We sell cases to architects, surveyors and art students, who carry rolled plans by foot, bicycle and train. We need a telescoping drawing tube with a screw cap, a carrying handle and a shoulder strap.

1. Contents: A0 sheets rolled from either edge (rolls 841 or 1,189 mm long), up to 90 mm across and 4 kg.
2. Storage: closed and empty, it must lie in our customers' pigeonholes, 200 x 200 mm and 900 mm deep, with the strap drawn tight.
3. Length: set by hand, without tools, in steps of 60 mm or less, so that a roll does not slide about. The set length must hold when someone picks up the loaded tube by its cap.
4. Carrying: in one hand or from the shoulder. Allow for snatches of three times the loaded weight.
5. Strap: our wrap-on shoulder pad fits 25 mm webbing. At every tube length the strap must leave at least 250 mm of slack for the shoulder.
6. Cap: off in no more than two turns, and it must not get lost.
7. Surroundings: outdoors, -10 to 50 °C. Keep out dust and splashes; it need not be watertight. It should survive a 1 m drop when loaded.
8. Empty mass: 1.5 kg at most.
9. Volume: 50,000 a year.
10. Cost: under 8 euros each ex works, tools apart.

We are a general plastics manufacturer. We have extrusion, thermoforming, injection and blow moulding, a machine shop, welding, printing and a sewing room. Our suppliers cover sheet metal, aluminium profiles, board, foam, springs, textiles and standard fasteners.

---

## What the rolls and the hand ask for

The longest roll is 1,189 mm and the pigeonhole is 900 mm deep, so the tube must grow by a third or more.

- **Handle and strap:** (4 kg contents + 1.5 kg tube) x 9.81 x 3 = 162 N. I size these parts for 200 N.
- **Length lock:** picked up by the cap, it carries the contents and the outer half: 4.7 kg x 9.81 x 3 = 138 N. I size it for 150 N.

## Two tubes, blown

| Choice | Option | At the brief's limits | Result |
|---|---|---|---|
| Number of tubes | two | 780 mm closed, 101 mm bore | chosen |
| | three | another 24 mm of diameter lost, so a 77 mm bore or a 149 mm body; a second lock | not needed for 900 mm |
| Tube | blow-moulded PP, 2 mm | about 1.1 kg for both | chosen |
| | aluminium, 1 mm | 0.75 + 0.70 = 1.45 kg before floor, cap and fittings | too heavy |
| | extruded plastic | floor, neck, lock and fitting seats become added pieces | more pieces and joints to pay for |
| Lock | blown detents in notches | no added piece | chosen |
| | friction collar | 138 N / 0.2 = 690 N of lasting squeeze on plastic that creeps | slips |
| | spring button | a row of holes open to splashes, plus a spring | more pieces |
| Cap thread | 8 mm pitch | off in under two turns | chosen |
| | 4 mm pitch | the same 12 mm of thread takes three turns or more | over the two turns allowed |

Blow moulding forms the foot, fitting seats and lock with the tube wall. The cost aim settles it.

## A lock made of the tube walls

Four recesses near the outer tube's mouth, two in front and two behind, stand inside as detents. Opposite pairs keep a pull on the axis and stop the inner tube backing away from one side.

The inner tube has a lengthwise channel front and back, with 13 notches branching from each. The user lifts the tube 6 mm, twists it 20 degrees clockwise, slides it, twists it back and pushes it home. With the foot down, weight and strap tension press the detents into pockets behind 6 mm fingers. Undoing the cap drives them against the notches' blind ends; tightening it drives them against the fingers. Neither opens the lock.

Each notch is about 32 mm high, because it holds the detent and the lift. A 51.5 mm pitch leaves 20 mm of wall between notches. Twelve steps give 618 mm of extension.

The clear length is 753 mm closed, measured from the raised floor to the boss under the cap. Two steps give 856 mm for the short roll, and nine give 1,216 mm for the long one. The last three steps are spare.

At the last step only one detent on each side engages. Each then takes 75 N on a flat of about 5.8 x 2.6 mm, or 5 MPa. The flanks slope 6 degrees; tan 6° = 0.105 is below the friction of PP on PP, so a pull does not wedge them out. A ridge across each notch's mouth stands 1.9 mm into the detent's path and gives a click. I estimate 2.5 N m to pass it, and 1.5 N m at the last step, still to be tested.

The sliding clearance is 0.75 mm a side at the mouth, which guides the inner tube, and 1.75 mm in the body.

## Fittings that must not touch the sliding tube

The lower anchor lies about 600 mm down the bore, out of reach from inside, so the handle and strap anchors take blind rivets. A set rivet reaches 7.6 mm behind the outer face. On the plain 62.5 mm radius it would end at 54.9 mm and strike the inner tube, which has a radius of 58.75 mm. Hollow ribs lift the seats to 69.5 mm. The rivet ends then clear the inner tube by 3 mm and lie outside the body's bore, where paper cannot catch them.

## A handle that folds

Standing out, the handle makes the case 210 mm deep from grip to strap, too much for the pigeonhole. Folded, it is about 166 mm. The bow therefore swings 96 degrees each way on 7 mm pins. Their seats open toward the rib, so riveting down the base traps the bow.

The balance point moves about 300 mm as the tube extends. The handle sits between the extremes, so the tube often hangs aslant and pulls the bow lengthwise. Heads on the pins stop that pull from drawing one out.

## A strap that also keeps the cap

Fixed only to the outer tube, a strap would leave the extended half hanging and the cap loose. This one runs from the lower anchor, through a slider and the upper anchor, to a swivel on the cap. Its tension pushes the tubes together, and the cap unscrews without twisting it.

The webbing lies threefold below the slider, so 450 mm of slider travel lets out 900 mm. The swivel sits in a 12 mm well, so only webbing stands above the cap.

## Materials and processes

| Piece | Material | Process | What it asks of the shape |
|---|---|---|---|
| Outer tube | impact PP | blow moulding; mouth cut, holes drilled | ribs on the parting; detents along the opening direction, 6.5 deep by 9 wide |
| Inner tube | impact PP | blow moulding; both ends cut | one track in each mould half, sloped walls |
| Cap | impact PP | injection moulding; thread chased | draft; slides for the flutes |
| Handle base, bow | impact PP | injection moulding | open seats; grooves and cores in thick sections |
| Anchors (2), slider, cap clip | acetal | injection moulding | windows through; rounded bars |
| Strap | woven PP, 25 x 1.2 mm | hot cut, bar-tacked | sealed ends |

Acetal goes where webbing loads a narrow bar. An anchor bridge under 200 N sees 200 x 27 / 8 = 675 N mm, about 42 MPa with its ends taken as free. That is beyond PP.

The cap's square-sided groove will not strip off a plain core, and the brief lists no unscrewing tools. We chase it on a lathe.

Bought parts are six 4 x 19 mm countersunk tri-fold rivets, one 4.2 x 13 mm screw for plastics, one M4 penny washer and the webbing.

## Order of assembly

1. Lay the bow in its base; set both on the rib and the anchors on their pads.
2. Set the six rivets from outside, using a long nosepiece beside the anchor bridges.
3. Slide in the inner tube, twist it just short of home and push it down.
4. Screw on the cap; fix the clip with washer and screw.
5. Thread the strap and sew both ends.

## Check against the brief

| Need | Verdict |
|---|---|
| 1. Rolls | met: 101 mm bore for 90 mm; 856 and 1,216 mm clear for 841 and 1,189 mm |
| 2. Pigeonhole | met: 783 mm over the webbing, in 900 mm; about 166 x 135 mm across, in 200 x 200 mm |
| 3. Steps | met: 51.5 mm, 60 mm allowed; the rolls keep about 15 and 27 mm of play |
| 3. Lock | missed against a twist while lifted by the cap; to be tested: 5 MPa at the last step under 150 N |
| 4. Carrying | to be tested: in one hand, with both rolls |
| 4. Snatches | missed by the PP bow at 50 °C; to be tested: handle and strap fittings sized for 200 N; the joint of the extended tubes also bends when carried level, and is not sized for a snatch: its stress has to be worked out before release |
| 5. Strap | met: 25 mm; 900 - 618 = 282 mm of slack at full length, 250 mm asked |
| 6. Cap | met: off in about 1.5 turns, two allowed; held by the strap |
| 7. Temperature, dust, splashes, drop | to be tested; dust and splashes missed when extended |
| 8. Mass | met as drawn: about 1.3 kg, the tubes being 1.1 kg; 1.5 kg allowed |
| 9. Volume | to be confirmed: every moulded piece has its own tool, but lathe and sewing times are not worked out |
| 10. Cost | not costed; served by the blown-in lock, floor and ribs, and by having no gasket in the cap; material, machine and hand time must be priced, with the changes below |

Weak spots I accept, save where I name a change, which the model still lacks and which must be made before release:

- At full extension the overlap is 85 mm, or 79 mm when pulled. The lock there is the least certain in a drop on the foot. That step goes with the lowest notch, as told next; the longest one left needs the drop test.
- Lifted by its cap, or hung cap down, the tube draws out 6 mm and the detents leave their pockets. Only the ridges then stop a twist. A hand can overcome them and drop the load, so each notch needs a second finger at its lower end, where a pull then seats the detents. The lowest notch has only 7 mm below it before the tube's end turns in, too little for one, so it must go, and with it the two spare steps that use it. The finger's depth, still to be worked out, comes off the 20 mm of wall, and twisting out between two fingers has to be tried by hand.
- Unlocked, the inner tube pulls right out and can spill the roll. Each track needs a stop at its foot that the detents snap past once, at assembly; its height is still to be worked out.
- Rain and dust can enter the sliding gap of the extended tube, and the foot has no drain. The outer tube's mouth needs a soft wiper ring, deep enough to fill the tracks; its drag and tightness have to be tested.
- Under a 200 N pull along the tube I estimate 23 MPa at the bow's corner, close to what PP bears. At 50 °C it bears about a third less, and a snatch can break the bow and drop the load, so it must be moulded in acetal, which is heavier and dearer.
- Finger room is 37 mm at the middle of the handle but only about 25 mm above its lugs.
- The hand must often hold the tube level against its own weight. Carrying in one hand stays open until tried with both rolls; if it fails, the bow must be longer, so that the hand can shift toward the balance point.
- Stood on its foot, the closed tube tips at about 7 degrees.
- The strap is sewn in and cannot be swapped by the user.

design.py (build123d, millimetres) builds the pieces and their assembly, and ends with product, the parts list, where each made piece names the folder of its shop programs. Its other words: bodies: what moves as one, the first standing still; joins: how the copies of a body hold; joints: a tree, each at 0 in the pose drawn; after: joints that move first; holds_by: the pair that keeps a setting, or hand, or load; order: each copy with the way it comes from, and how far; show: about six seconds of the product at work; set: formed after fitting; comes_out: pulls right out; slings: cloth or cord fast to two bodies; bends: pressed aside as the other moves; in_place: wound, tied or threaded where it sits; carries: the load of its use; yearly: how many are made in a year; spec: the ratings, loads, sizes and flows of such a product; turn: leaves its place by turning; lead: screwed in along its way.

FILE: design.py
"""Telescoping drawing tube: two blown tubes with a twist lock, a screw cap, a folding handle and a strap."""
import math

from build123d import *


LENGTH = 780
WALL = 2  # both tubes
WASTE, TRIM = 8, 0.1  # an open end is blown on by this much, then cut off to within this much

# Outer tube; heights count from the foot. The tubes' grain, an etch in the moulds, is left off
BODY_R, FOOT_R, BAND_R, GUIDE_R, BEAD_R = 62.5, 65, 64.5, 61.5, 66.5
FOOT_Z, BAND_Z, GUIDE_Z, BEAD_Z, STEP_Z, MOUTH_Z = 63, (294, 389), 566, 673, 687, 708
FOOT_CORNER = 16
PUSH_UP, PUSH_UP_R = 4, (30, 44)  # raised middle of the floor
LABEL_W, LABEL_H, LABEL_CORNER, LABEL_DEEP = 38, 77, 4, 1
RIB_TOP, RIB_W, RIB_DRAFT, RIB_RAMP, RIB_CORNER = 69.5, 18, 20, 30, 4
ANCHOR_Z, PAD_L, PAD_W = (99, 649), 37, 43  # each strap anchor lies on a pad
RIBS = [(0, 396, 670, RIB_W), (180, 67, 290, RIB_W),  # side of the tube, the ends of the flat top, and its width
        *[(180, z - PAD_L / 2, z + PAD_L / 2, PAD_W) for z in ANCHOR_Z]]

# Length lock: it opens clockwise, so undoing the cap drives the detents against the notches' blind ends
DETENT_Z, DETENT_W, DETENT_H, PITCH = 653, 9, 21, 51.5  # two detents in front; two like them at the back
DETENT_DEEP, LOCK_DRAFT = 6.5, 6
NOTCHES, TWIST = 13, 20
TRACK_R, TRACK_PLAY, FLARE = 52.5, 0.5, 4  # the track's floor, its play beside a detent, its lead-in
POCKET = 6  # weight, strap and the hand on the cap sink each detent this far behind a finger, which takes the tightening torque
RIDGE_H, RIDGE_R, RIDGE_L = 2.4, 4.7, 9  # across each notch's mouth: pulled out of their pockets, the detents click over it at 2.5 N m, at the last step 1.5
NOTCH_Z = [DETENT_Z - k * PITCH for k in range(NOTCHES)]
STROKE = (NOTCHES - 1) * PITCH + POCKET

# Cap; heights count from its rim
CAP_H, CAP_R, CAP_RIM_R, CAP_RIM_H, CAP_CORNER = 60, 65, 67, 7, 6
CAP_WALL, CAP_DRAFT = 2.5, 1
FLUTE_GROUPS, FLUTES, FLUTE_STEP, FLUTE_R, FLUTE_DEEP, FLUTE_Z = 6, 4, 7, 9, 0.85, (12.5, 47)
WELL_DEEP, WELL_R, WELL_BROW = 12, (30, 50), 10  # the strap's swivel lies sunk in the cap's top
SEAT_R, SEAT_H, BOSS_D, BOSS_H, PILOT_D = 10, 1.5, 10, 4.5, 3.3  # the swivel's seat and its pivot, a blind screw boss
CAP_Z, RIM_Z, SEAT_Z = LENGTH - CAP_H, LENGTH - CAP_WALL, LENGTH - WELL_DEEP + SEAT_H

# Inner tube
COLLAR_Z, RING_R, SHOULDER_Z = MOUTH_Z + TRACK_PLAY, 67.5, 719
INNER_R, INNER_END, LIP = 58.75, 5, 4  # its lower end is turned in at 45 degrees, as a lead-in and a stiffener
NECK_R = 60  # above its thread the neck is a plain pilot, which holds the cap square while it starts

THREAD_PITCH, THREAD_TURNS, THREAD_Z = 8, 1.5, 740
NECK_THREAD, NECK_HOLLOW = (62.5, 2.2, 10, 0.8), (58.4, 0.8, 60, 0.3)  # crest radius, crest width, flank angle and rounding; the same of the hollow behind it
CHASE_R, CHASE_W, CHASE_Z = 63, 4, (12.3, 36.3)  # the cap's groove is too deep to strip off a plain core, so it is chased after moulding
NUT_Z, NUT_WALL = 20, 4.5  # from here up the skirt is thick enough for it, and fits the pilot

# Handle
HANDLE_Z, PIVOT_H = 513, 6
BOW_L, BOW_OUT, BOW_W, BOW_T, BOW_EDGE, BOW_CORNER, BOW_ARC, HUB_D = 131, 50, 16, 10, 3, 13, 250, 11
GROOVE_W, GROOVE_AT = 2.6, 2.7
BASE_L, LUG_D, LUG_L, PLATE_T, SKIRT_H = 90, 12, 10.5, 3, 7
SKIRT_T, BOW_WEB, HUB_CORE, PIN_CORE = 2.5, 3, 5, 3
PIN_D, PIN_L, PLAY = 7, 7.5, 0.25
PIN_HEAD, PIN_HEAD_L = 9, 2  # heads in pockets of the lugs keep a lengthwise pull from spreading the bow
BASE_RIVET = 24  # from the base's middle
SWING = 96

# Strap and its fittings
STRAP_W, STRAP_T = 25, 1.2  # standard 25 mm webbing
SLOT_W, RAIL = STRAP_W + 2, 4
ANCHOR_L, BRIDGE_H, BRIDGE_W, BRIDGE_T = 32, 8.5, 6, 5
CHEEK_H = 7.5
ANCHOR_W, WINDOW, ANCHOR_RIVET = 37, 8, 10  # the rivets beside the bridge are set with a long nosepiece
STRAP_X, SLIDER_Z = -(RIB_TOP + BRIDGE_H), 621
SLIDER_L, SLIDER_H = 33, 8
BAR_W, BAR_T, END_BAR, BAR_STEP = 8, 4, 6, 11  # the bars that the strap runs round, and the slider's outer ones
CLIP_W, CLIP_SLOT, CLIP_NOSE, CLIP_BAR = 39, 4, 15, 18  # nose and bar count from the pivot
CLIP_Z = SEAT_Z + BAR_T / 2
SEAM, LIE = 38, 0.1  # sewn overlap, and the air between two layers

# Tri-fold blind rivet 4 x 19, countersunk: set from outside alone, it spreads three legs behind the wall
RIVET_D, RIVET_HOLE, RIVET_HEAD, RIVET_SINK, MANDREL_D = 4, 4.1, 8.4, 1.27, 2.45
LEG_REACH, LEG_W, LEG_T = 6, 3, 1.6
GRIP = PLATE_T + WALL

# Pan-head screw for plastics 4.2 x 13 on a penny washer M4 x 16, which keep the clip on its pivot
SCREW_D, SCREW_L, SCREW_TIP, SCREW_HEAD, SCREW_HEAD_H = 4.2, 13, 3.4, 8, 3.5
WASHER_BORE, WASHER_D, WASHER_T = 4.3, 16, 1.2

DRAFT, SHUT_DRAFT = 1.5, 3  # on moulded walls, and where steel shuts on steel
ON_Z = (Align.CENTER, Align.CENTER, Align.MIN)


def tan(degrees):
    return math.tan(math.radians(degrees))


def on_rib(side, z):
    """A seat on a rib's top: its z points outward, its x up the tube."""
    return Rot(Z=side) * Location(Plane((RIB_TOP, 0, z), x_dir=(0, 0, 1), z_dir=(1, 0, 0)))


HANDLE_AT, ANCHORS_AT = on_rib(0, HANDLE_Z), [on_rib(180, z) for z in ANCHOR_Z]
RIVETS_AT = [seat * Pos(way * step, 0, PLATE_T)
             for seat, step in zip([HANDLE_AT, *ANCHORS_AT], [BASE_RIVET, ANCHOR_RIVET, ANCHOR_RIVET]) for way in (-1, 1)]


def rounded(corners):
    """A face through corners (x, y, radius)."""
    with BuildSketch() as outline:
        with BuildLine():
            FilletPolyline([corner[:2] for corner in corners], radius=[corner[2] for corner in corners], close=True)
        make_face()
    return outline.sketch


def capsule(length, radius):
    """A round bar along x with ball ends."""
    with BuildPart() as bar:
        with BuildSketch():
            SlotCenterToCenter(length, 2 * radius)
            split(bisect_by=Plane.XZ)
        revolve(axis=Axis.X)
    return bar.part


def turned(corners, inset):
    """The solid of an outline (r, z, radius), smaller by inset all round."""
    with BuildPart() as solid:
        with BuildSketch(Plane.XZ):
            add(rounded([(-WASTE, corners[0][1], 0), *corners, (-WASTE, corners[-1][1], 0)]))
            if inset:
                offset(amount=-inset)
            split(bisect_by=Plane.YZ)
        revolve(axis=Axis.Z)
    return solid.part


def rib(length, width, inset):
    """A rib with sloped sides and ends, hanging under its flat top."""
    deep = 18
    with BuildPart() as ridge:
        with BuildSketch():
            Rectangle(length, width)
        with BuildSketch(Plane.XY.offset(-deep)):
            Rectangle(length + 2 * deep / tan(RIB_RAMP), width + 2 * deep * tan(RIB_DRAFT))
        loft(ruled=True)
        if inset:
            offset(amount=-inset)
        fillet(ridge.edges() - ridge.edges().group_by(Axis.Z)[0], RIB_CORNER - inset)
    return ridge.part


def detent(inset):
    """A recess in the tube's front, which stands inside as a detent."""
    grow = inset - (DETENT_DEEP + inset) * tan(LOCK_DRAFT)
    with BuildPart() as recess:
        with BuildSketch(Plane.XZ.offset(GUIDE_R - DETENT_DEEP - inset)):
            RectangleRounded(DETENT_W + 2 * grow, DETENT_H + 2 * grow, 1 + inset)
        extrude(amount=2 * DETENT_DEEP, taper=-LOCK_DRAFT)
        fillet(recess.edges().group_by(Axis.Y)[-1], max(inset, 0.5))
    return recess.part


def outer_form(inset=0):
    """The outer tube as blown: its outside or, with inset, its inside."""
    outline = [(PUSH_UP_R[0], PUSH_UP, 20), (PUSH_UP_R[1], 0, 15), (FOOT_R, 0, FOOT_CORNER), (FOOT_R, FOOT_Z - 1, 1), (BODY_R, FOOT_Z + 2, 0),
               (BODY_R, BAND_Z[0] - 1, 0), (BAND_R, BAND_Z[0] + 0.5, 1), (BAND_R, BAND_Z[1] - 0.5, 1), (BODY_R, BAND_Z[1] + 1, 0),
               (BODY_R, GUIDE_Z - 0.5, 1), (GUIDE_R, GUIDE_Z + 0.5, 0), (GUIDE_R, BEAD_Z - 1, 0), (BEAD_R, BEAD_Z + 1, 3),
               (BEAD_R, STEP_Z, 0), (BEAD_R - 0.5, STEP_Z + 0.5, 0), (BEAD_R - 0.5, MOUTH_Z, 1), (GUIDE_R, MOUTH_Z, 0), (GUIDE_R, MOUTH_Z + WASTE, 0)]
    with BuildPart() as label:
        with BuildSketch(Plane.XZ), Locations((0, sum(BAND_Z) / 2)):
            RectangleRounded(LABEL_W + 2 * inset, LABEL_H + 2 * inset, LABEL_CORNER + inset)
        extrude(amount=BAND_R + 1)
        Cylinder(BAND_R - LABEL_DEEP - inset, MOUTH_Z, align=ON_Z, mode=Mode.SUBTRACT)
        if inset:
            fillet(label.faces().filter_by(GeomType.CYLINDER).sort_by(SortBy.AREA)[-1].edges(), inset)
    with BuildPart() as form:
        add(turned(outline, inset))
        for side, low, high, width in RIBS:
            add(on_rib(side, (low + high) / 2) * rib(high - low, width, inset))
        add(label.part, mode=Mode.SUBTRACT)
        with Locations(*(Location((0, 0, z), (0, 0, side)) for z in NOTCH_Z[:2] for side in (0, 180))):
            add(detent(inset), mode=Mode.SUBTRACT)
    return form.part


def make_outer_tube():
    with BuildPart() as tube:
        add(outer_form())
        add(outer_form(WALL), mode=Mode.SUBTRACT)
        split(bisect_by=Plane.XY.offset(MOUTH_Z), keep=Keep.BOTTOM)
        with Locations(*RIVETS_AT):
            Cylinder(RIVET_HOLE / 2, 2 * GRIP, mode=Mode.SUBTRACT)
    return tube.part


def thread(z, turns, root, crest, tip, flank=0, rounding=0):
    """A right-hand ridge from height z up, which stands on the radius root and is tip wide at the radius crest."""
    foot = tip / 2 + (crest - root + 0.4) * tan(flank)
    with BuildPart() as coil:
        with BuildLine() as path:
            Helix(THREAD_PITCH, THREAD_PITCH * turns, root)
        with BuildSketch(Plane.XZ):
            add(rounded([(root - 0.4, -foot, 0), (crest, -tip / 2, rounding), (crest, tip / 2, rounding), (root - 0.4, foot, 0)]))
        sweep(path=path.line, is_frenet=True)
    return Pos(Z=z) * coil.part


def track(inset):
    """The channel and its hooked notches in the tube's front, with a ridge across each notch's mouth."""
    wide, high = (size / 2 + WALL + TRACK_PLAY - (GUIDE_R - INNER_R - 1) * tan(LOCK_DRAFT) for size in (DETENT_W, DETENT_H))
    step = INNER_R * math.sin(math.radians(TWIST / 2))
    back, mouth, finger, end, low = -step - wide, wide - step + 1, step - wide, step + wide, INNER_END - WASTE
    comb = [(back, INNER_END + 15, 20), (back, DETENT_Z + high, 3), (mouth, DETENT_Z + high, 2.5)]
    for z in NOTCH_Z:
        top, tip, bottom = z + high, z + high - POCKET, z - high - POCKET
        comb += [(mouth, tip, 2.5), (finger, tip, 2.5), (finger, top, 2.5), (end, top, 3), (end, bottom, 3), (mouth, bottom, 4)]
    comb += [(mouth, low, 4), (back - FLARE, low, 4)]
    with BuildPart() as slots:  # lying flat, with the tube's axis along y
        with BuildSketch(Plane.XY.offset(-INNER_R - 1)):
            add(rounded(comb[::-1]))
            if inset:
                offset(amount=inset)
        extrude(amount=16, taper=LOCK_DRAFT)
        Cylinder(TRACK_R - inset, 2 * LENGTH, rotation=(90, 0, 0), mode=Mode.SUBTRACT)
        fillet(slots.faces().filter_by(GeomType.CYLINDER).sort_by(SortBy.AREA)[-1].edges(), 0.5 + inset)
        with Locations(*((0, z - POCKET, RIDGE_R - RIDGE_H - TRACK_R) for z in NOTCH_Z)):
            add(capsule(RIDGE_L, RIDGE_R - inset), rotation=(0, 0, 90), mode=Mode.SUBTRACT)
        fillet(slots.edges(Select.NEW), 0.5 + inset)
    return Location(Plane((0, 0, 0), x_dir=(-1, 0, 0), z_dir=(0, 1, 0))) * slots.part


def inner_half(inset=0):
    """The front half of the inner tube as blown, without its thread: its outside or, with inset, its inside. The back is like it."""
    outline = [(INNER_R, INNER_END - 2 * WASTE, 0), (INNER_R, COLLAR_Z, 0.5), (RING_R, COLLAR_Z, 1.5), (RING_R, SHOULDER_Z, 3), (NECK_R, SHOULDER_Z, 1), (NECK_R, RIM_Z + WASTE, 0)]
    with BuildPart() as form:
        add(turned(outline, inset))
        add(track(inset), mode=Mode.SUBTRACT)
        if not inset:  # round the track's rim
            fillet([edge for edge in form.edges(Select.NEW) if math.hypot((edge @ 0.5).X, (edge @ 0.5).Y) > INNER_R - 0.01], 1.5)
        with BuildSketch(Plane.XZ), Locations((INNER_R - LIP - inset, INNER_END + inset * tan(22.5))):  # the turned-in end
            Polygon((-1, -3 * WASTE), (LIP + 1, -3 * WASTE), (LIP + 1, LIP + 1), (-1, -1), align=None)
        revolve(axis=Axis.Z, mode=Mode.SUBTRACT)
        split(bisect_by=Plane.XZ)
    return form.part


def neck_thread(inset=0):
    """The thread or, with inset, the hollow behind it. Both ends reach just past the mould's parting."""
    return Rot(Z=-1) * thread(THREAD_Z, THREAD_TURNS + 2 / 360, NECK_R - inset, *(NECK_HOLLOW if inset else NECK_THREAD))


def make_inner_tube():
    with BuildPart() as tube:
        add(inner_half())
        add(inner_half(WALL), mode=Mode.SUBTRACT)
        split(bisect_by=Plane.XY.offset(RIM_Z - TRIM), keep=Keep.BOTTOM)
        split(bisect_by=Plane.XY.offset(INNER_END))
        add(tube.part, rotation=(0, 0, 180))
        add(neck_thread())
        add(neck_thread(WALL), mode=Mode.SUBTRACT)
    return tube.part


def cap_blank():
    """The cap as moulded."""
    roof, floor, seat, boss = RIM_Z - CAP_Z, CAP_H - WELL_DEEP, SEAT_Z - CAP_Z, BOSS_D / 2
    pilot = seat + BOSS_H - SCREW_L
    skirt = lambda z: CAP_R + (roof - z) * tan(CAP_DRAFT)
    middle = sum(FLUTE_Z) / 2
    flute = Location((0, 0, middle), (0, 90 - CAP_DRAFT, 0)) * capsule(FLUTE_Z[1] - FLUTE_Z[0], FLUTE_R)
    with BuildPart() as cap:
        with BuildSketch(Plane.XZ):
            add(rounded([(0, pilot - 2, 0), (boss - 1, pilot - 2, 1), (boss - 0.8, floor - CAP_WALL, 1), (WELL_R[0] + 0.7, floor - CAP_WALL, 6),  # inside
                         (WELL_R[1] + 0.7, roof, WELL_BROW - CAP_WALL), (CAP_R - NUT_WALL, roof, 0.5), (skirt(NUT_Z) - NUT_WALL, NUT_Z, 2), (skirt(NUT_Z - 3) - CAP_WALL, NUT_Z - 3, 2),
                         (skirt(CAP_RIM_H) - CAP_WALL, CAP_RIM_H, 3), (CAP_RIM_R - CAP_WALL, CAP_RIM_H - 2, 3), (CAP_RIM_R - CAP_WALL + 0.2, 0, 0.5),
                         (CAP_RIM_R, 0, 0), (CAP_RIM_R - 0.1, CAP_RIM_H - 2, 3), (skirt(CAP_RIM_H), CAP_RIM_H, 3), (CAP_R, CAP_H, CAP_CORNER),  # outside
                         (WELL_R[1], CAP_H, WELL_BROW), (WELL_R[0], floor, 3.5), (SEAT_R + SEAT_H, floor, 1), (SEAT_R, seat, 1),  # well
                         (boss, seat, 0.5), (boss - 0.1, seat + BOSS_H, 0), (PILOT_D / 2 + 0.1, seat + BOSS_H, 0.5), (PILOT_D / 2, pilot, 0.5), (0, pilot, 0)]))  # pivot
        revolve(axis=Axis.Z)
        for group in range(FLUTE_GROUPS):
            with PolarLocations(skirt(middle) + FLUTE_R - FLUTE_DEEP, FLUTES, 360 * (group + 0.5) / FLUTE_GROUPS - FLUTE_STEP * (FLUTES - 1) / 2, FLUTE_STEP * FLUTES):
                add(flute, mode=Mode.SUBTRACT)
    return cap.part


def make_cap():
    low, high = CHASE_Z
    with BuildPart() as cap:
        add(cap_blank())
        add(thread(low, (high - low) / THREAD_PITCH, NECK_R, CHASE_R, CHASE_W), mode=Mode.SUBTRACT)
    return cap.part


def hub_cores():
    """The two hollows that core out the bow's hubs and pins from outside."""
    with BuildPart() as cores:
        with BuildSketch(Plane.YZ.offset(BASE_L / 2 + 3)):
            Circle(HUB_CORE / 2)
        extrude(amount=2 * BOW_W, taper=-1)
        with BuildSketch(Plane.YZ.offset(BASE_L / 2 - PIN_L + 2)):
            Circle(PIN_CORE / 2)
        extrude(amount=BOW_W, taper=-1)
        mirror(about=Plane.YZ)
    return cores.part


def make_handle_bow():
    leg, grip = (BOW_L - BOW_W) / 2, BOW_OUT - BOW_W / 2
    knee = grip - BOW_ARC + math.sqrt(BOW_ARC**2 - leg**2)
    shoulder, tip = BASE_L / 2 + PLAY, BASE_L / 2 - PIN_L
    neck = tip + PIN_HEAD_L
    with BuildPart() as bow:
        with BuildLine() as path:
            Line((leg, 0), (leg, knee))
            ThreePointArc((leg, knee), (0, grip), (-leg, knee))
            Line((-leg, knee), (-leg, 0))
            fillet(path.vertices().group_by(Axis.Y)[-1], BOW_CORNER)
        with BuildSketch(Plane.XZ.shift_origin((leg, 0, 0))):
            Trapezoid(BOW_W, BOW_T / 2, 90 - DRAFT, align=(Align.CENTER, Align.MIN))
            fillet(vertices().group_by(Axis.Y)[-1], BOW_EDGE)
            with Locations((-GROOVE_AT, BOW_T / 2), (GROOVE_AT, BOW_T / 2)):
                Trapezoid(GROOVE_W, (BOW_T - BOW_WEB) / 2, 90 - SHUT_DRAFT, rotation=180, align=(Align.CENTER, Align.MIN), mode=Mode.SUBTRACT)
            mirror(about=Plane.XZ)
        sweep(path=path.line)
        with BuildSketch():
            add(rounded([(tip, 0, 0), (BOW_L / 2 + 0.2, 0, 0), (BOW_L / 2 + 0.2, HUB_D / 2, 1), (shoulder, HUB_D / 2, 0.5), (shoulder, PIN_D / 2, 0.5),
                         (neck, PIN_D / 2, 0.3), (neck, PIN_HEAD / 2, 0), (tip, PIN_HEAD / 2, 0.5)]))
            mirror(about=Plane.YZ)
        revolve(axis=Axis.X)
        add(hub_cores(), mode=Mode.SUBTRACT)
    return bow.part


def base_ends():
    """What lies between the handle base's two drafted ends."""
    with BuildPart() as between:
        with BuildSketch(Plane.XZ), Locations((0, -SKIRT_H)):
            Trapezoid(BASE_L + 2 * (SKIRT_H + PIVOT_H - HUB_D / 2) * tan(SHUT_DRAFT), SKIRT_H + PIVOT_H + HUB_D, 90 - SHUT_DRAFT, align=(Align.CENTER, Align.MIN))
        extrude(amount=RIB_W, both=True)
    return between.part


def hood(width, start, lean):
    """A round-topped block about the pivot, from x = start out past the base's end."""
    with BuildPart() as block:
        with BuildSketch(Plane.YZ.offset(start - 1)):
            Trapezoid(width + 2 * PIVOT_H * tan(DRAFT), PIVOT_H, 90 - DRAFT, align=(Align.CENTER, Align.MIN))
            with Locations((0, PIVOT_H)):
                Circle(width / 2)
        extrude(amount=LUG_L + 2)
        split(bisect_by=Plane((start, 0, PIVOT_H), z_dir=(1, 0, -tan(lean))))
        mirror(about=Plane.YZ)
    return block.part


def make_handle_base():
    inside, flare, tip = RIB_W / 2 + PLAY, SKIRT_H * tan(RIB_DRAFT), BASE_L / 2 - PIN_L
    with BuildPart() as base:
        with BuildSketch(Plane.YZ):
            add(rounded([(0, 0, 0), (inside, 0, 2), (inside + flare, -SKIRT_H, 0), (inside + flare + SKIRT_T - 0.5, -SKIRT_H, 0),
                         (inside + flare + SKIRT_T - 0.55, 1.5 - SKIRT_H, 2), (inside + SKIRT_T, PLATE_T, 1.5), (0, PLATE_T, 0)]))
            mirror(about=Plane.YZ)
        extrude(amount=BASE_L, both=True)
        add(hood(LUG_D, BASE_L / 2 - LUG_L, DRAFT))
        add(hood(PIN_HEAD + 2 * PLAY, tip - 2 * PLAY, DRAFT), mode=Mode.SUBTRACT)  # pockets for the pins' heads
        add(hood(LUG_D, tip + PIN_HEAD_L + 2 * PLAY, -DRAFT))  # the walls that the heads bear on
        add(hood(PIN_D + 2 * PLAY, tip, DRAFT), mode=Mode.SUBTRACT)  # pivot seats, open toward the rib
        add(base_ends(), mode=Mode.INTERSECT)
        with Locations((-BASE_RIVET, 0, PLATE_T), (BASE_RIVET, 0, PLATE_T)):
            CounterSinkHole(RIVET_HOLE / 2, RIVET_HEAD / 2, counter_sink_angle=120)
    return base.part


def anchor_window():
    """The opening under the bridge."""
    with BuildPart() as window:
        with BuildSketch():
            RectangleRounded(WINDOW, SLOT_W + 2 * BRIDGE_H * tan(SHUT_DRAFT), 0.6)
        extrude(amount=BRIDGE_H, taper=SHUT_DRAFT)
    return window.part

def make_anchor():
    top, cheek = BRIDGE_H + BRIDGE_T / 2, (ANCHOR_W - STRAP_W) / 2 - 1
    with BuildPart() as anchor:
        with BuildSketch(Plane.XZ):
            add(rounded([(0, 0, 0), (ANCHOR_L / 2 - 2, 0, 0), (ANCHOR_L / 2 - 2, PLATE_T - 0.5, 0), (BRIDGE_W / 2 + 0.2, CHEEK_H, 2), (BRIDGE_W / 2 + 0.1, top, 2), (0, top, 0)]))
            mirror(about=Plane.YZ)
        extrude(amount=ANCHOR_W / 2, both=True)
        with BuildSketch(), GridLocations(0, ANCHOR_W - 1 - cheek, 1, 2):
            Rectangle(ANCHOR_L, cheek)
        extrude(amount=top + 1, taper=DRAFT, mode=Mode.INTERSECT)
        with BuildSketch():
            RectangleRounded(ANCHOR_L, ANCHOR_W, 2)
        plate = extrude(amount=PLATE_T, taper=DRAFT, mode=Mode.PRIVATE)
        add(plate.fillet(0.5, plate.edges().group_by(Axis.Z)[-1]))
        add(anchor_window(), mode=Mode.SUBTRACT)
        with BuildSketch(Plane.XZ), Locations((0, BRIDGE_H)):
            SlotOverall(BRIDGE_W, BRIDGE_T - 0.1)
        extrude(amount=SLOT_W / 2 + 1, both=True)
        with Locations((-ANCHOR_RIVET, 0, PLATE_T), (ANCHOR_RIVET, 0, PLATE_T)):
            CounterSinkHole(RIVET_HOLE / 2, RIVET_HEAD / 2, counter_sink_angle=120)
    return anchor.part


def make_slider():
    with BuildPart() as slider:
        with BuildSketch(Plane.XZ.offset(SLOT_W / 2)):
            Ellipse(SLIDER_L / 2, SLIDER_H / 2)
        extrude(amount=RAIL)
        fillet(slider.edges().sort_by(Axis.Y)[0], 0.8)
        mirror(about=Plane.XZ)
        with BuildSketch(Plane.XZ):
            SlotOverall(BAR_W, BAR_T)
            with GridLocations(2 * BAR_STEP, 0, 2, 1):
                SlotOverall(END_BAR, BAR_T)
        extrude(amount=(SLOT_W + RAIL) / 2, both=True)
        fillet(slider.edges(Select.NEW), 0.5)
    return slider.part


def make_clip():
    """The strap's end fitting, with a bar for the webbing and an eye that swivels on the cap's pivot."""
    back, half = -CLIP_BAR - BAR_W / 2, CLIP_W / 2
    with BuildPart() as clip:
        with BuildSketch():
            add(rounded([(back, -half, 4), (CLIP_NOSE, -half, 14), (CLIP_NOSE, half, 14), (back, half, 4)]))
            with Locations((back + BAR_W + CLIP_SLOT / 2, 0)):
                RectangleRounded(CLIP_SLOT, SLOT_W, 0.8, mode=Mode.SUBTRACT)
        extrude(amount=BAR_T / 2, both=True)
        fillet(clip.edges() - clip.edges().filter_by(Axis.Z), BAR_T / 2 - LIE)
        Hole(BOSS_D / 2 + PLAY)
        fillet(clip.edges(Select.NEW), 0.5)
    return clip.part


def strap_runs():
    """The strap's middle line in x, z: its straight runs (start, end), and the radius of the turn after each (+ to the left).
    It lies threefold below the slider, so the slider's 450 mm of travel let out 900: the whole stroke and a shoulder loop."""
    lie, layer, end = LIE + STRAP_T / 2, LIE + STRAP_T, (BAR_W - BAR_T) / 2
    r1, r2, r3 = (BAR_T / 2 + lie + k * layer for k in range(3))  # first, second and third layer round a bar
    bridge, reach = BRIDGE_T / 2 + lie, BAR_STEP - (END_BAR - BAR_T) / 2
    foot, low, high = ANCHOR_Z[0] - (BRIDGE_W - BRIDGE_T) / 2, SLIDER_Z - reach, SLIDER_Z + reach
    seam, brow = foot + 2 * BRIDGE_W, WELL_R[1] + WELL_BROW * math.tan(math.atan2(WELL_DEEP, WELL_R[1] - WELL_R[0]) / 2)
    tail = lambda z: STRAP_X - bridge + layer + (r2 + bridge) * (z - foot) / (low - foot)
    knee, brink = (CAP_CORNER - CAP_R, LENGTH - CAP_CORNER), (WALL - brow, LENGTH - WELL_BROW)
    turns = [(tail(seam + SEAM), seam + SEAM, 0), (tail(seam) + r1, seam, r1), (STRAP_X, foot + 1.5, -bridge), (STRAP_X, foot, -bridge),  # sewn round the lower bridge
             (STRAP_X, low, r2), (STRAP_X, SLIDER_Z - end, -r1), (STRAP_X, SLIDER_Z + end, -r1), (STRAP_X, low, -r3),  # round the slider's middle bar
             (STRAP_X, foot, -bridge - layer),  # round the lower bridge again
             (STRAP_X, low, r1), (STRAP_X, SLIDER_Z - end, -r2), (STRAP_X, SLIDER_Z + end, -r2), (STRAP_X, high, r1),  # through the slider
             (*knee, -CAP_CORNER - lie), (*brink, -WELL_BROW - lie),  # over the cap's edge, into its well
             (-end - CLIP_BAR, CLIP_Z, r1), (end - CLIP_BAR, CLIP_Z, r1), (-CLIP_BAR - BAR_W - 2, CLIP_Z + 2 * r1, -r1),  # sewn round the clip's bar
             (*brink, WELL_BROW + lie + layer), (knee[0], LENGTH + lie + layer, 0)]
    runs = []
    for (*a, ra), (*b, rb) in zip(turns, turns[1:]):
        a, b = Vector(a), Vector(b)
        left = (b - a).normalized().rotate(Axis.Z, math.degrees(math.acos((rb - ra) / (b - a).length)))
        runs.append((a - left * ra, b - left * rb, rb))
    return runs


def make_strap():
    runs = strap_runs()
    with BuildPart() as strap:
        with BuildSketch(Plane.XZ):
            with BuildLine():
                for start, end, _ in runs:
                    Line(start, end)
                for (start, end, _), (onward, *_) in zip(runs, runs[1:]):
                    TangentArc(end, onward, tangent=end - start)
            trace(line_width=STRAP_T)
        extrude(amount=STRAP_W / 2, both=True)
    return strap.part


def make_rivet():
    bore, tail = MANDREL_D / 2, -GRIP - RIVET_D
    with BuildPart() as body:
        with BuildSketch(Plane.XZ):
            Polygon((RIVET_D / 2, tail), (RIVET_D / 2, -RIVET_SINK), (RIVET_HEAD / 2, 0), (RIVET_HEAD / 2, 0.15), (bore, 0.25), (bore, tail), align=None)
        revolve(axis=Axis.Z)
        with BuildSketch(Plane.XY.offset(-GRIP)), PolarLocations((LEG_REACH + bore) / 2, 3):
            RectangleRounded(LEG_REACH - bore, LEG_W, 0.5)
        extrude(amount=-LEG_T)
    return body.part


def make_mandrel():
    tail = GRIP + RIVET_D
    with BuildPart() as mandrel:
        with Locations((0, 0, -tail / 2)):
            Cylinder(MANDREL_D / 2, tail)  # broken off inside the head
        with Locations((0, 0, -tail - 0.2 * RIVET_D)):
            Cylinder(0.46 * RIVET_D, 0.4 * RIVET_D)
        fillet(mandrel.edges().group_by(Axis.Z)[0], 0.25 * RIVET_D)
    return mandrel.part


def make_washer():
    with BuildPart() as washer:
        Cylinder(WASHER_D / 2, WASHER_T, align=ON_Z)
        Hole(WASHER_BORE / 2)
    return washer.part


def make_screw():
    with BuildPart() as screw:
        with BuildSketch(Plane.XZ):
            add(rounded([(0, -SCREW_L, 0), (0.4, -SCREW_L, 0), (SCREW_D / 2, SCREW_TIP - SCREW_L, 0), (SCREW_D / 2, 0, 0),
                         (SCREW_HEAD / 2, 0, 0), (SCREW_HEAD / 2, SCREW_HEAD_H, 1.5), (0, SCREW_HEAD_H, 0)]))
        revolve(axis=Axis.Z)
        with BuildSketch(Plane.XY.offset(SCREW_HEAD_H)), PolarLocations(0, 2, angular_range=180):
            Rectangle(SCREW_D, 1)
        extrude(amount=-2, mode=Mode.SUBTRACT)
    return screw.part


if __name__ == "__main__":
    anchor, rivet, mandrel = make_anchor(), make_rivet(), make_mandrel()
    assembly = Compound(children=[
        Location() * make_outer_tube(),  # Outer tube-1
        Rot(Z=TWIST / 2) * make_inner_tube(),  # Inner tube-1
        Pos(Z=CAP_Z) * make_cap(),  # Cap-1
        HANDLE_AT * make_handle_base(),  # Handle base-1
        HANDLE_AT * Location((0, 0, PIVOT_H), (90, 0, 0)) * make_handle_bow(),  # Handle bow-1
        *[place * anchor for place in ANCHORS_AT],  # Anchor
        *[place * rivet for place in RIVETS_AT],  # Rivet
        *[place * mandrel for place in RIVETS_AT],  # Rivet mandrel
        Location((STRAP_X, 0, SLIDER_Z), (0, 90, 0)) * make_slider(),  # Slider-1
        Pos(Z=CLIP_Z) * make_clip(),  # Cap clip-1
        Pos(Z=SEAT_Z + BOSS_H) * make_washer(),  # Washer-1
        Pos(Z=SEAT_Z + BOSS_H + WASHER_T) * make_screw(),  # Screw-1
        Location() * make_strap(),  # Strap-1
    ])

BLIND_RIVET = "tri-fold blind rivet 4 x 19, countersunk, aluminium, grip 3 to 7"
OUTWARD = [1, 1, -1, -1, -1, -1]  # the side of each rivet
OPEN = 360 * THREAD_TURNS

product = {
    "name": "Telescoping drawing tube",
    "yearly": 50000,
    "pieces": {  # the PP is a black impact copolymer, tough in frost
        "Outer tube": {"folder": "outer_tube", "material": "PP", "finish": "#323335 plastic"},
        "Inner tube": {"folder": "inner_tube", "material": "PP", "finish": "#323335 plastic"},
        "Cap": {"folder": "cap", "material": "PP", "finish": "#2c2b2b plastic"},
        "Handle base": {"folder": "handle_base", "material": "PP", "finish": "#2c2b2b plastic"},
        "Handle bow": {"folder": "handle_bow", "material": "PP", "finish": "#2c2b2b plastic"},
        "Anchor": {"folder": "anchor", "material": "acetal (POM)", "finish": "black plastic"},
        "Slider": {"folder": "slider", "material": "acetal (POM)", "finish": "black plastic"},
        "Cap clip": {"folder": "cap_clip", "material": "acetal (POM)", "finish": "black plastic"},
        "Strap": {"folder": "strap", "material": "fabric", "finish": "black fabric"},  # woven PP webbing off the roll
        "Rivet": {"bought": BLIND_RIVET, "material": "aluminium AlMg3.5", "finish": "black paint", "grams": 0.5, "set": True},
        "Rivet mandrel": {"bought": BLIND_RIVET, "material": "aluminium", "finish": "aluminium", "grams": 0.15},
        "Washer": {"bought": "large or penny washer M4, 16 x 1.2, zinc steel", "material": "mild steel", "finish": "zinc steel", "grams": 1.76},
        "Screw": {"bought": "TAPPING 4.2x13"},
    },
    "bodies": {"outer": ["Outer tube-1"], "inner": ["Inner tube-1"], "cap": ["Cap-1", "Washer-1", "Screw-1"], "clip": ["Cap clip-1"], "bow": ["Handle bow-1"]},
    "joins": [["Strap-1", "Anchor-1", "sew"], ["Strap-1", "Cap clip-1", "sew"],  # each end is sewn to itself round a bar
              ["Inner tube-1", "Outer tube-1", "snap"],  # the detents click over the ridges, and back again by hand
              # setting folds each rivet's legs against the wall and closes it on the mandrel's stub
              *[[f"Rivet-{k}", other, "stake"] for k, plate in enumerate(["Handle base-1"] * 2 + ["Anchor-1"] * 2 + ["Anchor-2"] * 2, 1)
                for other in (plate, "Outer tube-1")],
              *[[f"Rivet-{k}", f"Rivet mandrel-{k}", "crimp"] for k, _ in enumerate(RIVETS_AT, 1)]],
    "slings": [["Strap-1", "outer", "clip"]],
    "bends": [["Strap-1", "Cap-1"], ["Strap-1", "Inner tube-1"]],  # the webbing gives way as they rise, and pays out through its slider
    "joints": [
        # it is pulled out of its pockets, twisted open, slid, twisted back and pushed home; it holds in steps of PITCH
        {"name": "extend", "type": "turn-slide", "on": "outer", "moves": "inner", "at": [0, 0, MOUTH_Z], "axis": [0, 0, 1],
         "range": {"slide": [0, STROKE], "turn": [-TWIST, 0]}, "after": {"extend.slide": POCKET, "extend.turn": -TWIST}, "comes_out": True, "holds_by": ["Outer tube-1", "Inner tube-1"]},
        {"name": "unscrew", "type": "screw", "on": "inner", "moves": "cap", "at": [0, 0, RIM_Z], "axis": [0, 0, 1], "pitch": THREAD_PITCH, "range": [0, OPEN], "comes_out": True},
        {"name": "swivel", "type": "hinge", "on": "cap", "moves": "clip", "at": [0, 0, CLIP_Z], "axis": [0, 0, 1]},
        {"name": "fold", "type": "hinge", "on": "outer", "moves": "bow", "at": [RIB_TOP + PIVOT_H, 0, HANDLE_Z], "axis": [0, 0, 1], "range": [-SWING, SWING], "holds_by": "hand"},
    ],
    "order": [
        {"put": ["Outer tube-1"]},
        {"group": "handle", "steps": [{"put": ["Handle base-1"]}, {"put": ["Handle bow-1"], "path": [[-20, 0, 0], [0, 60, 0]]}]},
        {"put": ["@handle"], "from": [1, 0, 0], "travel": 30},
        {"put": ["Anchor-1", "Anchor-2"], "from": [-1, 0, 0], "travel": 30},
        *[{"put": [f"Rivet-{k}", f"Rivet mandrel-{k}"], "from": [way, 0, 0], "travel": 30} for k, way in enumerate(OUTWARD, 1)],
        # the inner tube is twisted in just short of home, then pushed down into its pockets
        {"put": ["Inner tube-1"], "turn": {"at": [0, 0, 0], "axis": [0, 0, 1], "angle": -TWIST}, "from": [0, 0, 1], "travel": MOUTH_Z},
        {"put": ["Cap-1"], "from": [0, 0, 1], "travel": CAP_H, "lead": THREAD_PITCH, "at": [0, 0, 0]},
        *[{"put": [copy], "from": [0, 0, 1], "travel": 30} for copy in ("Cap clip-1", "Washer-1", "Screw-1")],
        {"put": ["Slider-1"], "from": [-1, 0, 0], "travel": 30},
        {"put": ["Strap-1"], "in_place": "threaded"},
    ],
    "show": [
        {"move": {"extend.slide": POCKET, "fold": -90}, "seconds": 0.6},
        {"move": {"extend.turn": -TWIST, "swivel": TWIST, "fold": 0}, "seconds": 0.6},
        {"move": {"extend.slide": 10 * PITCH + POCKET}, "seconds": 2},
        {"move": {"extend.turn": 0, "swivel": 0}, "seconds": 0.5},
        {"move": {"extend.slide": 10 * PITCH}, "seconds": 0.4},
        {"move": {"unscrew": OPEN, "swivel": -OPEN}, "seconds": 1.9},
    ],
    "carries": [{"on": ["Outer tube-1"], "newtons": 50}],
    "spec": {"size": [None, 140, LENGTH], "grams": 1200, "use": "held, outdoor", "celsius": [-10, 50], "drop_mm": 1000, "loads": [
        {"on": "Handle bow-1", "newtons": 200, "way": [1, 0, 0], "at": [RIB_TOP + PIVOT_H + BOW_OUT - BOW_W, 0, HANDLE_Z]},
        *[{"on": f"Anchor-{k}", "newtons": 200, "way": [-1, 0, way], "at": [STRAP_X, 0, z]} for k, way, z in zip((1, 2), (2, -2), ANCHOR_Z)],
        {"on": "Cap clip-1", "newtons": 200, "way": [-2, 0, 1], "at": [-CLIP_BAR, 0, CLIP_Z]},
        {"on": "Inner tube-1", "newtons": 150, "way": [0, 0, 1]}]},
}
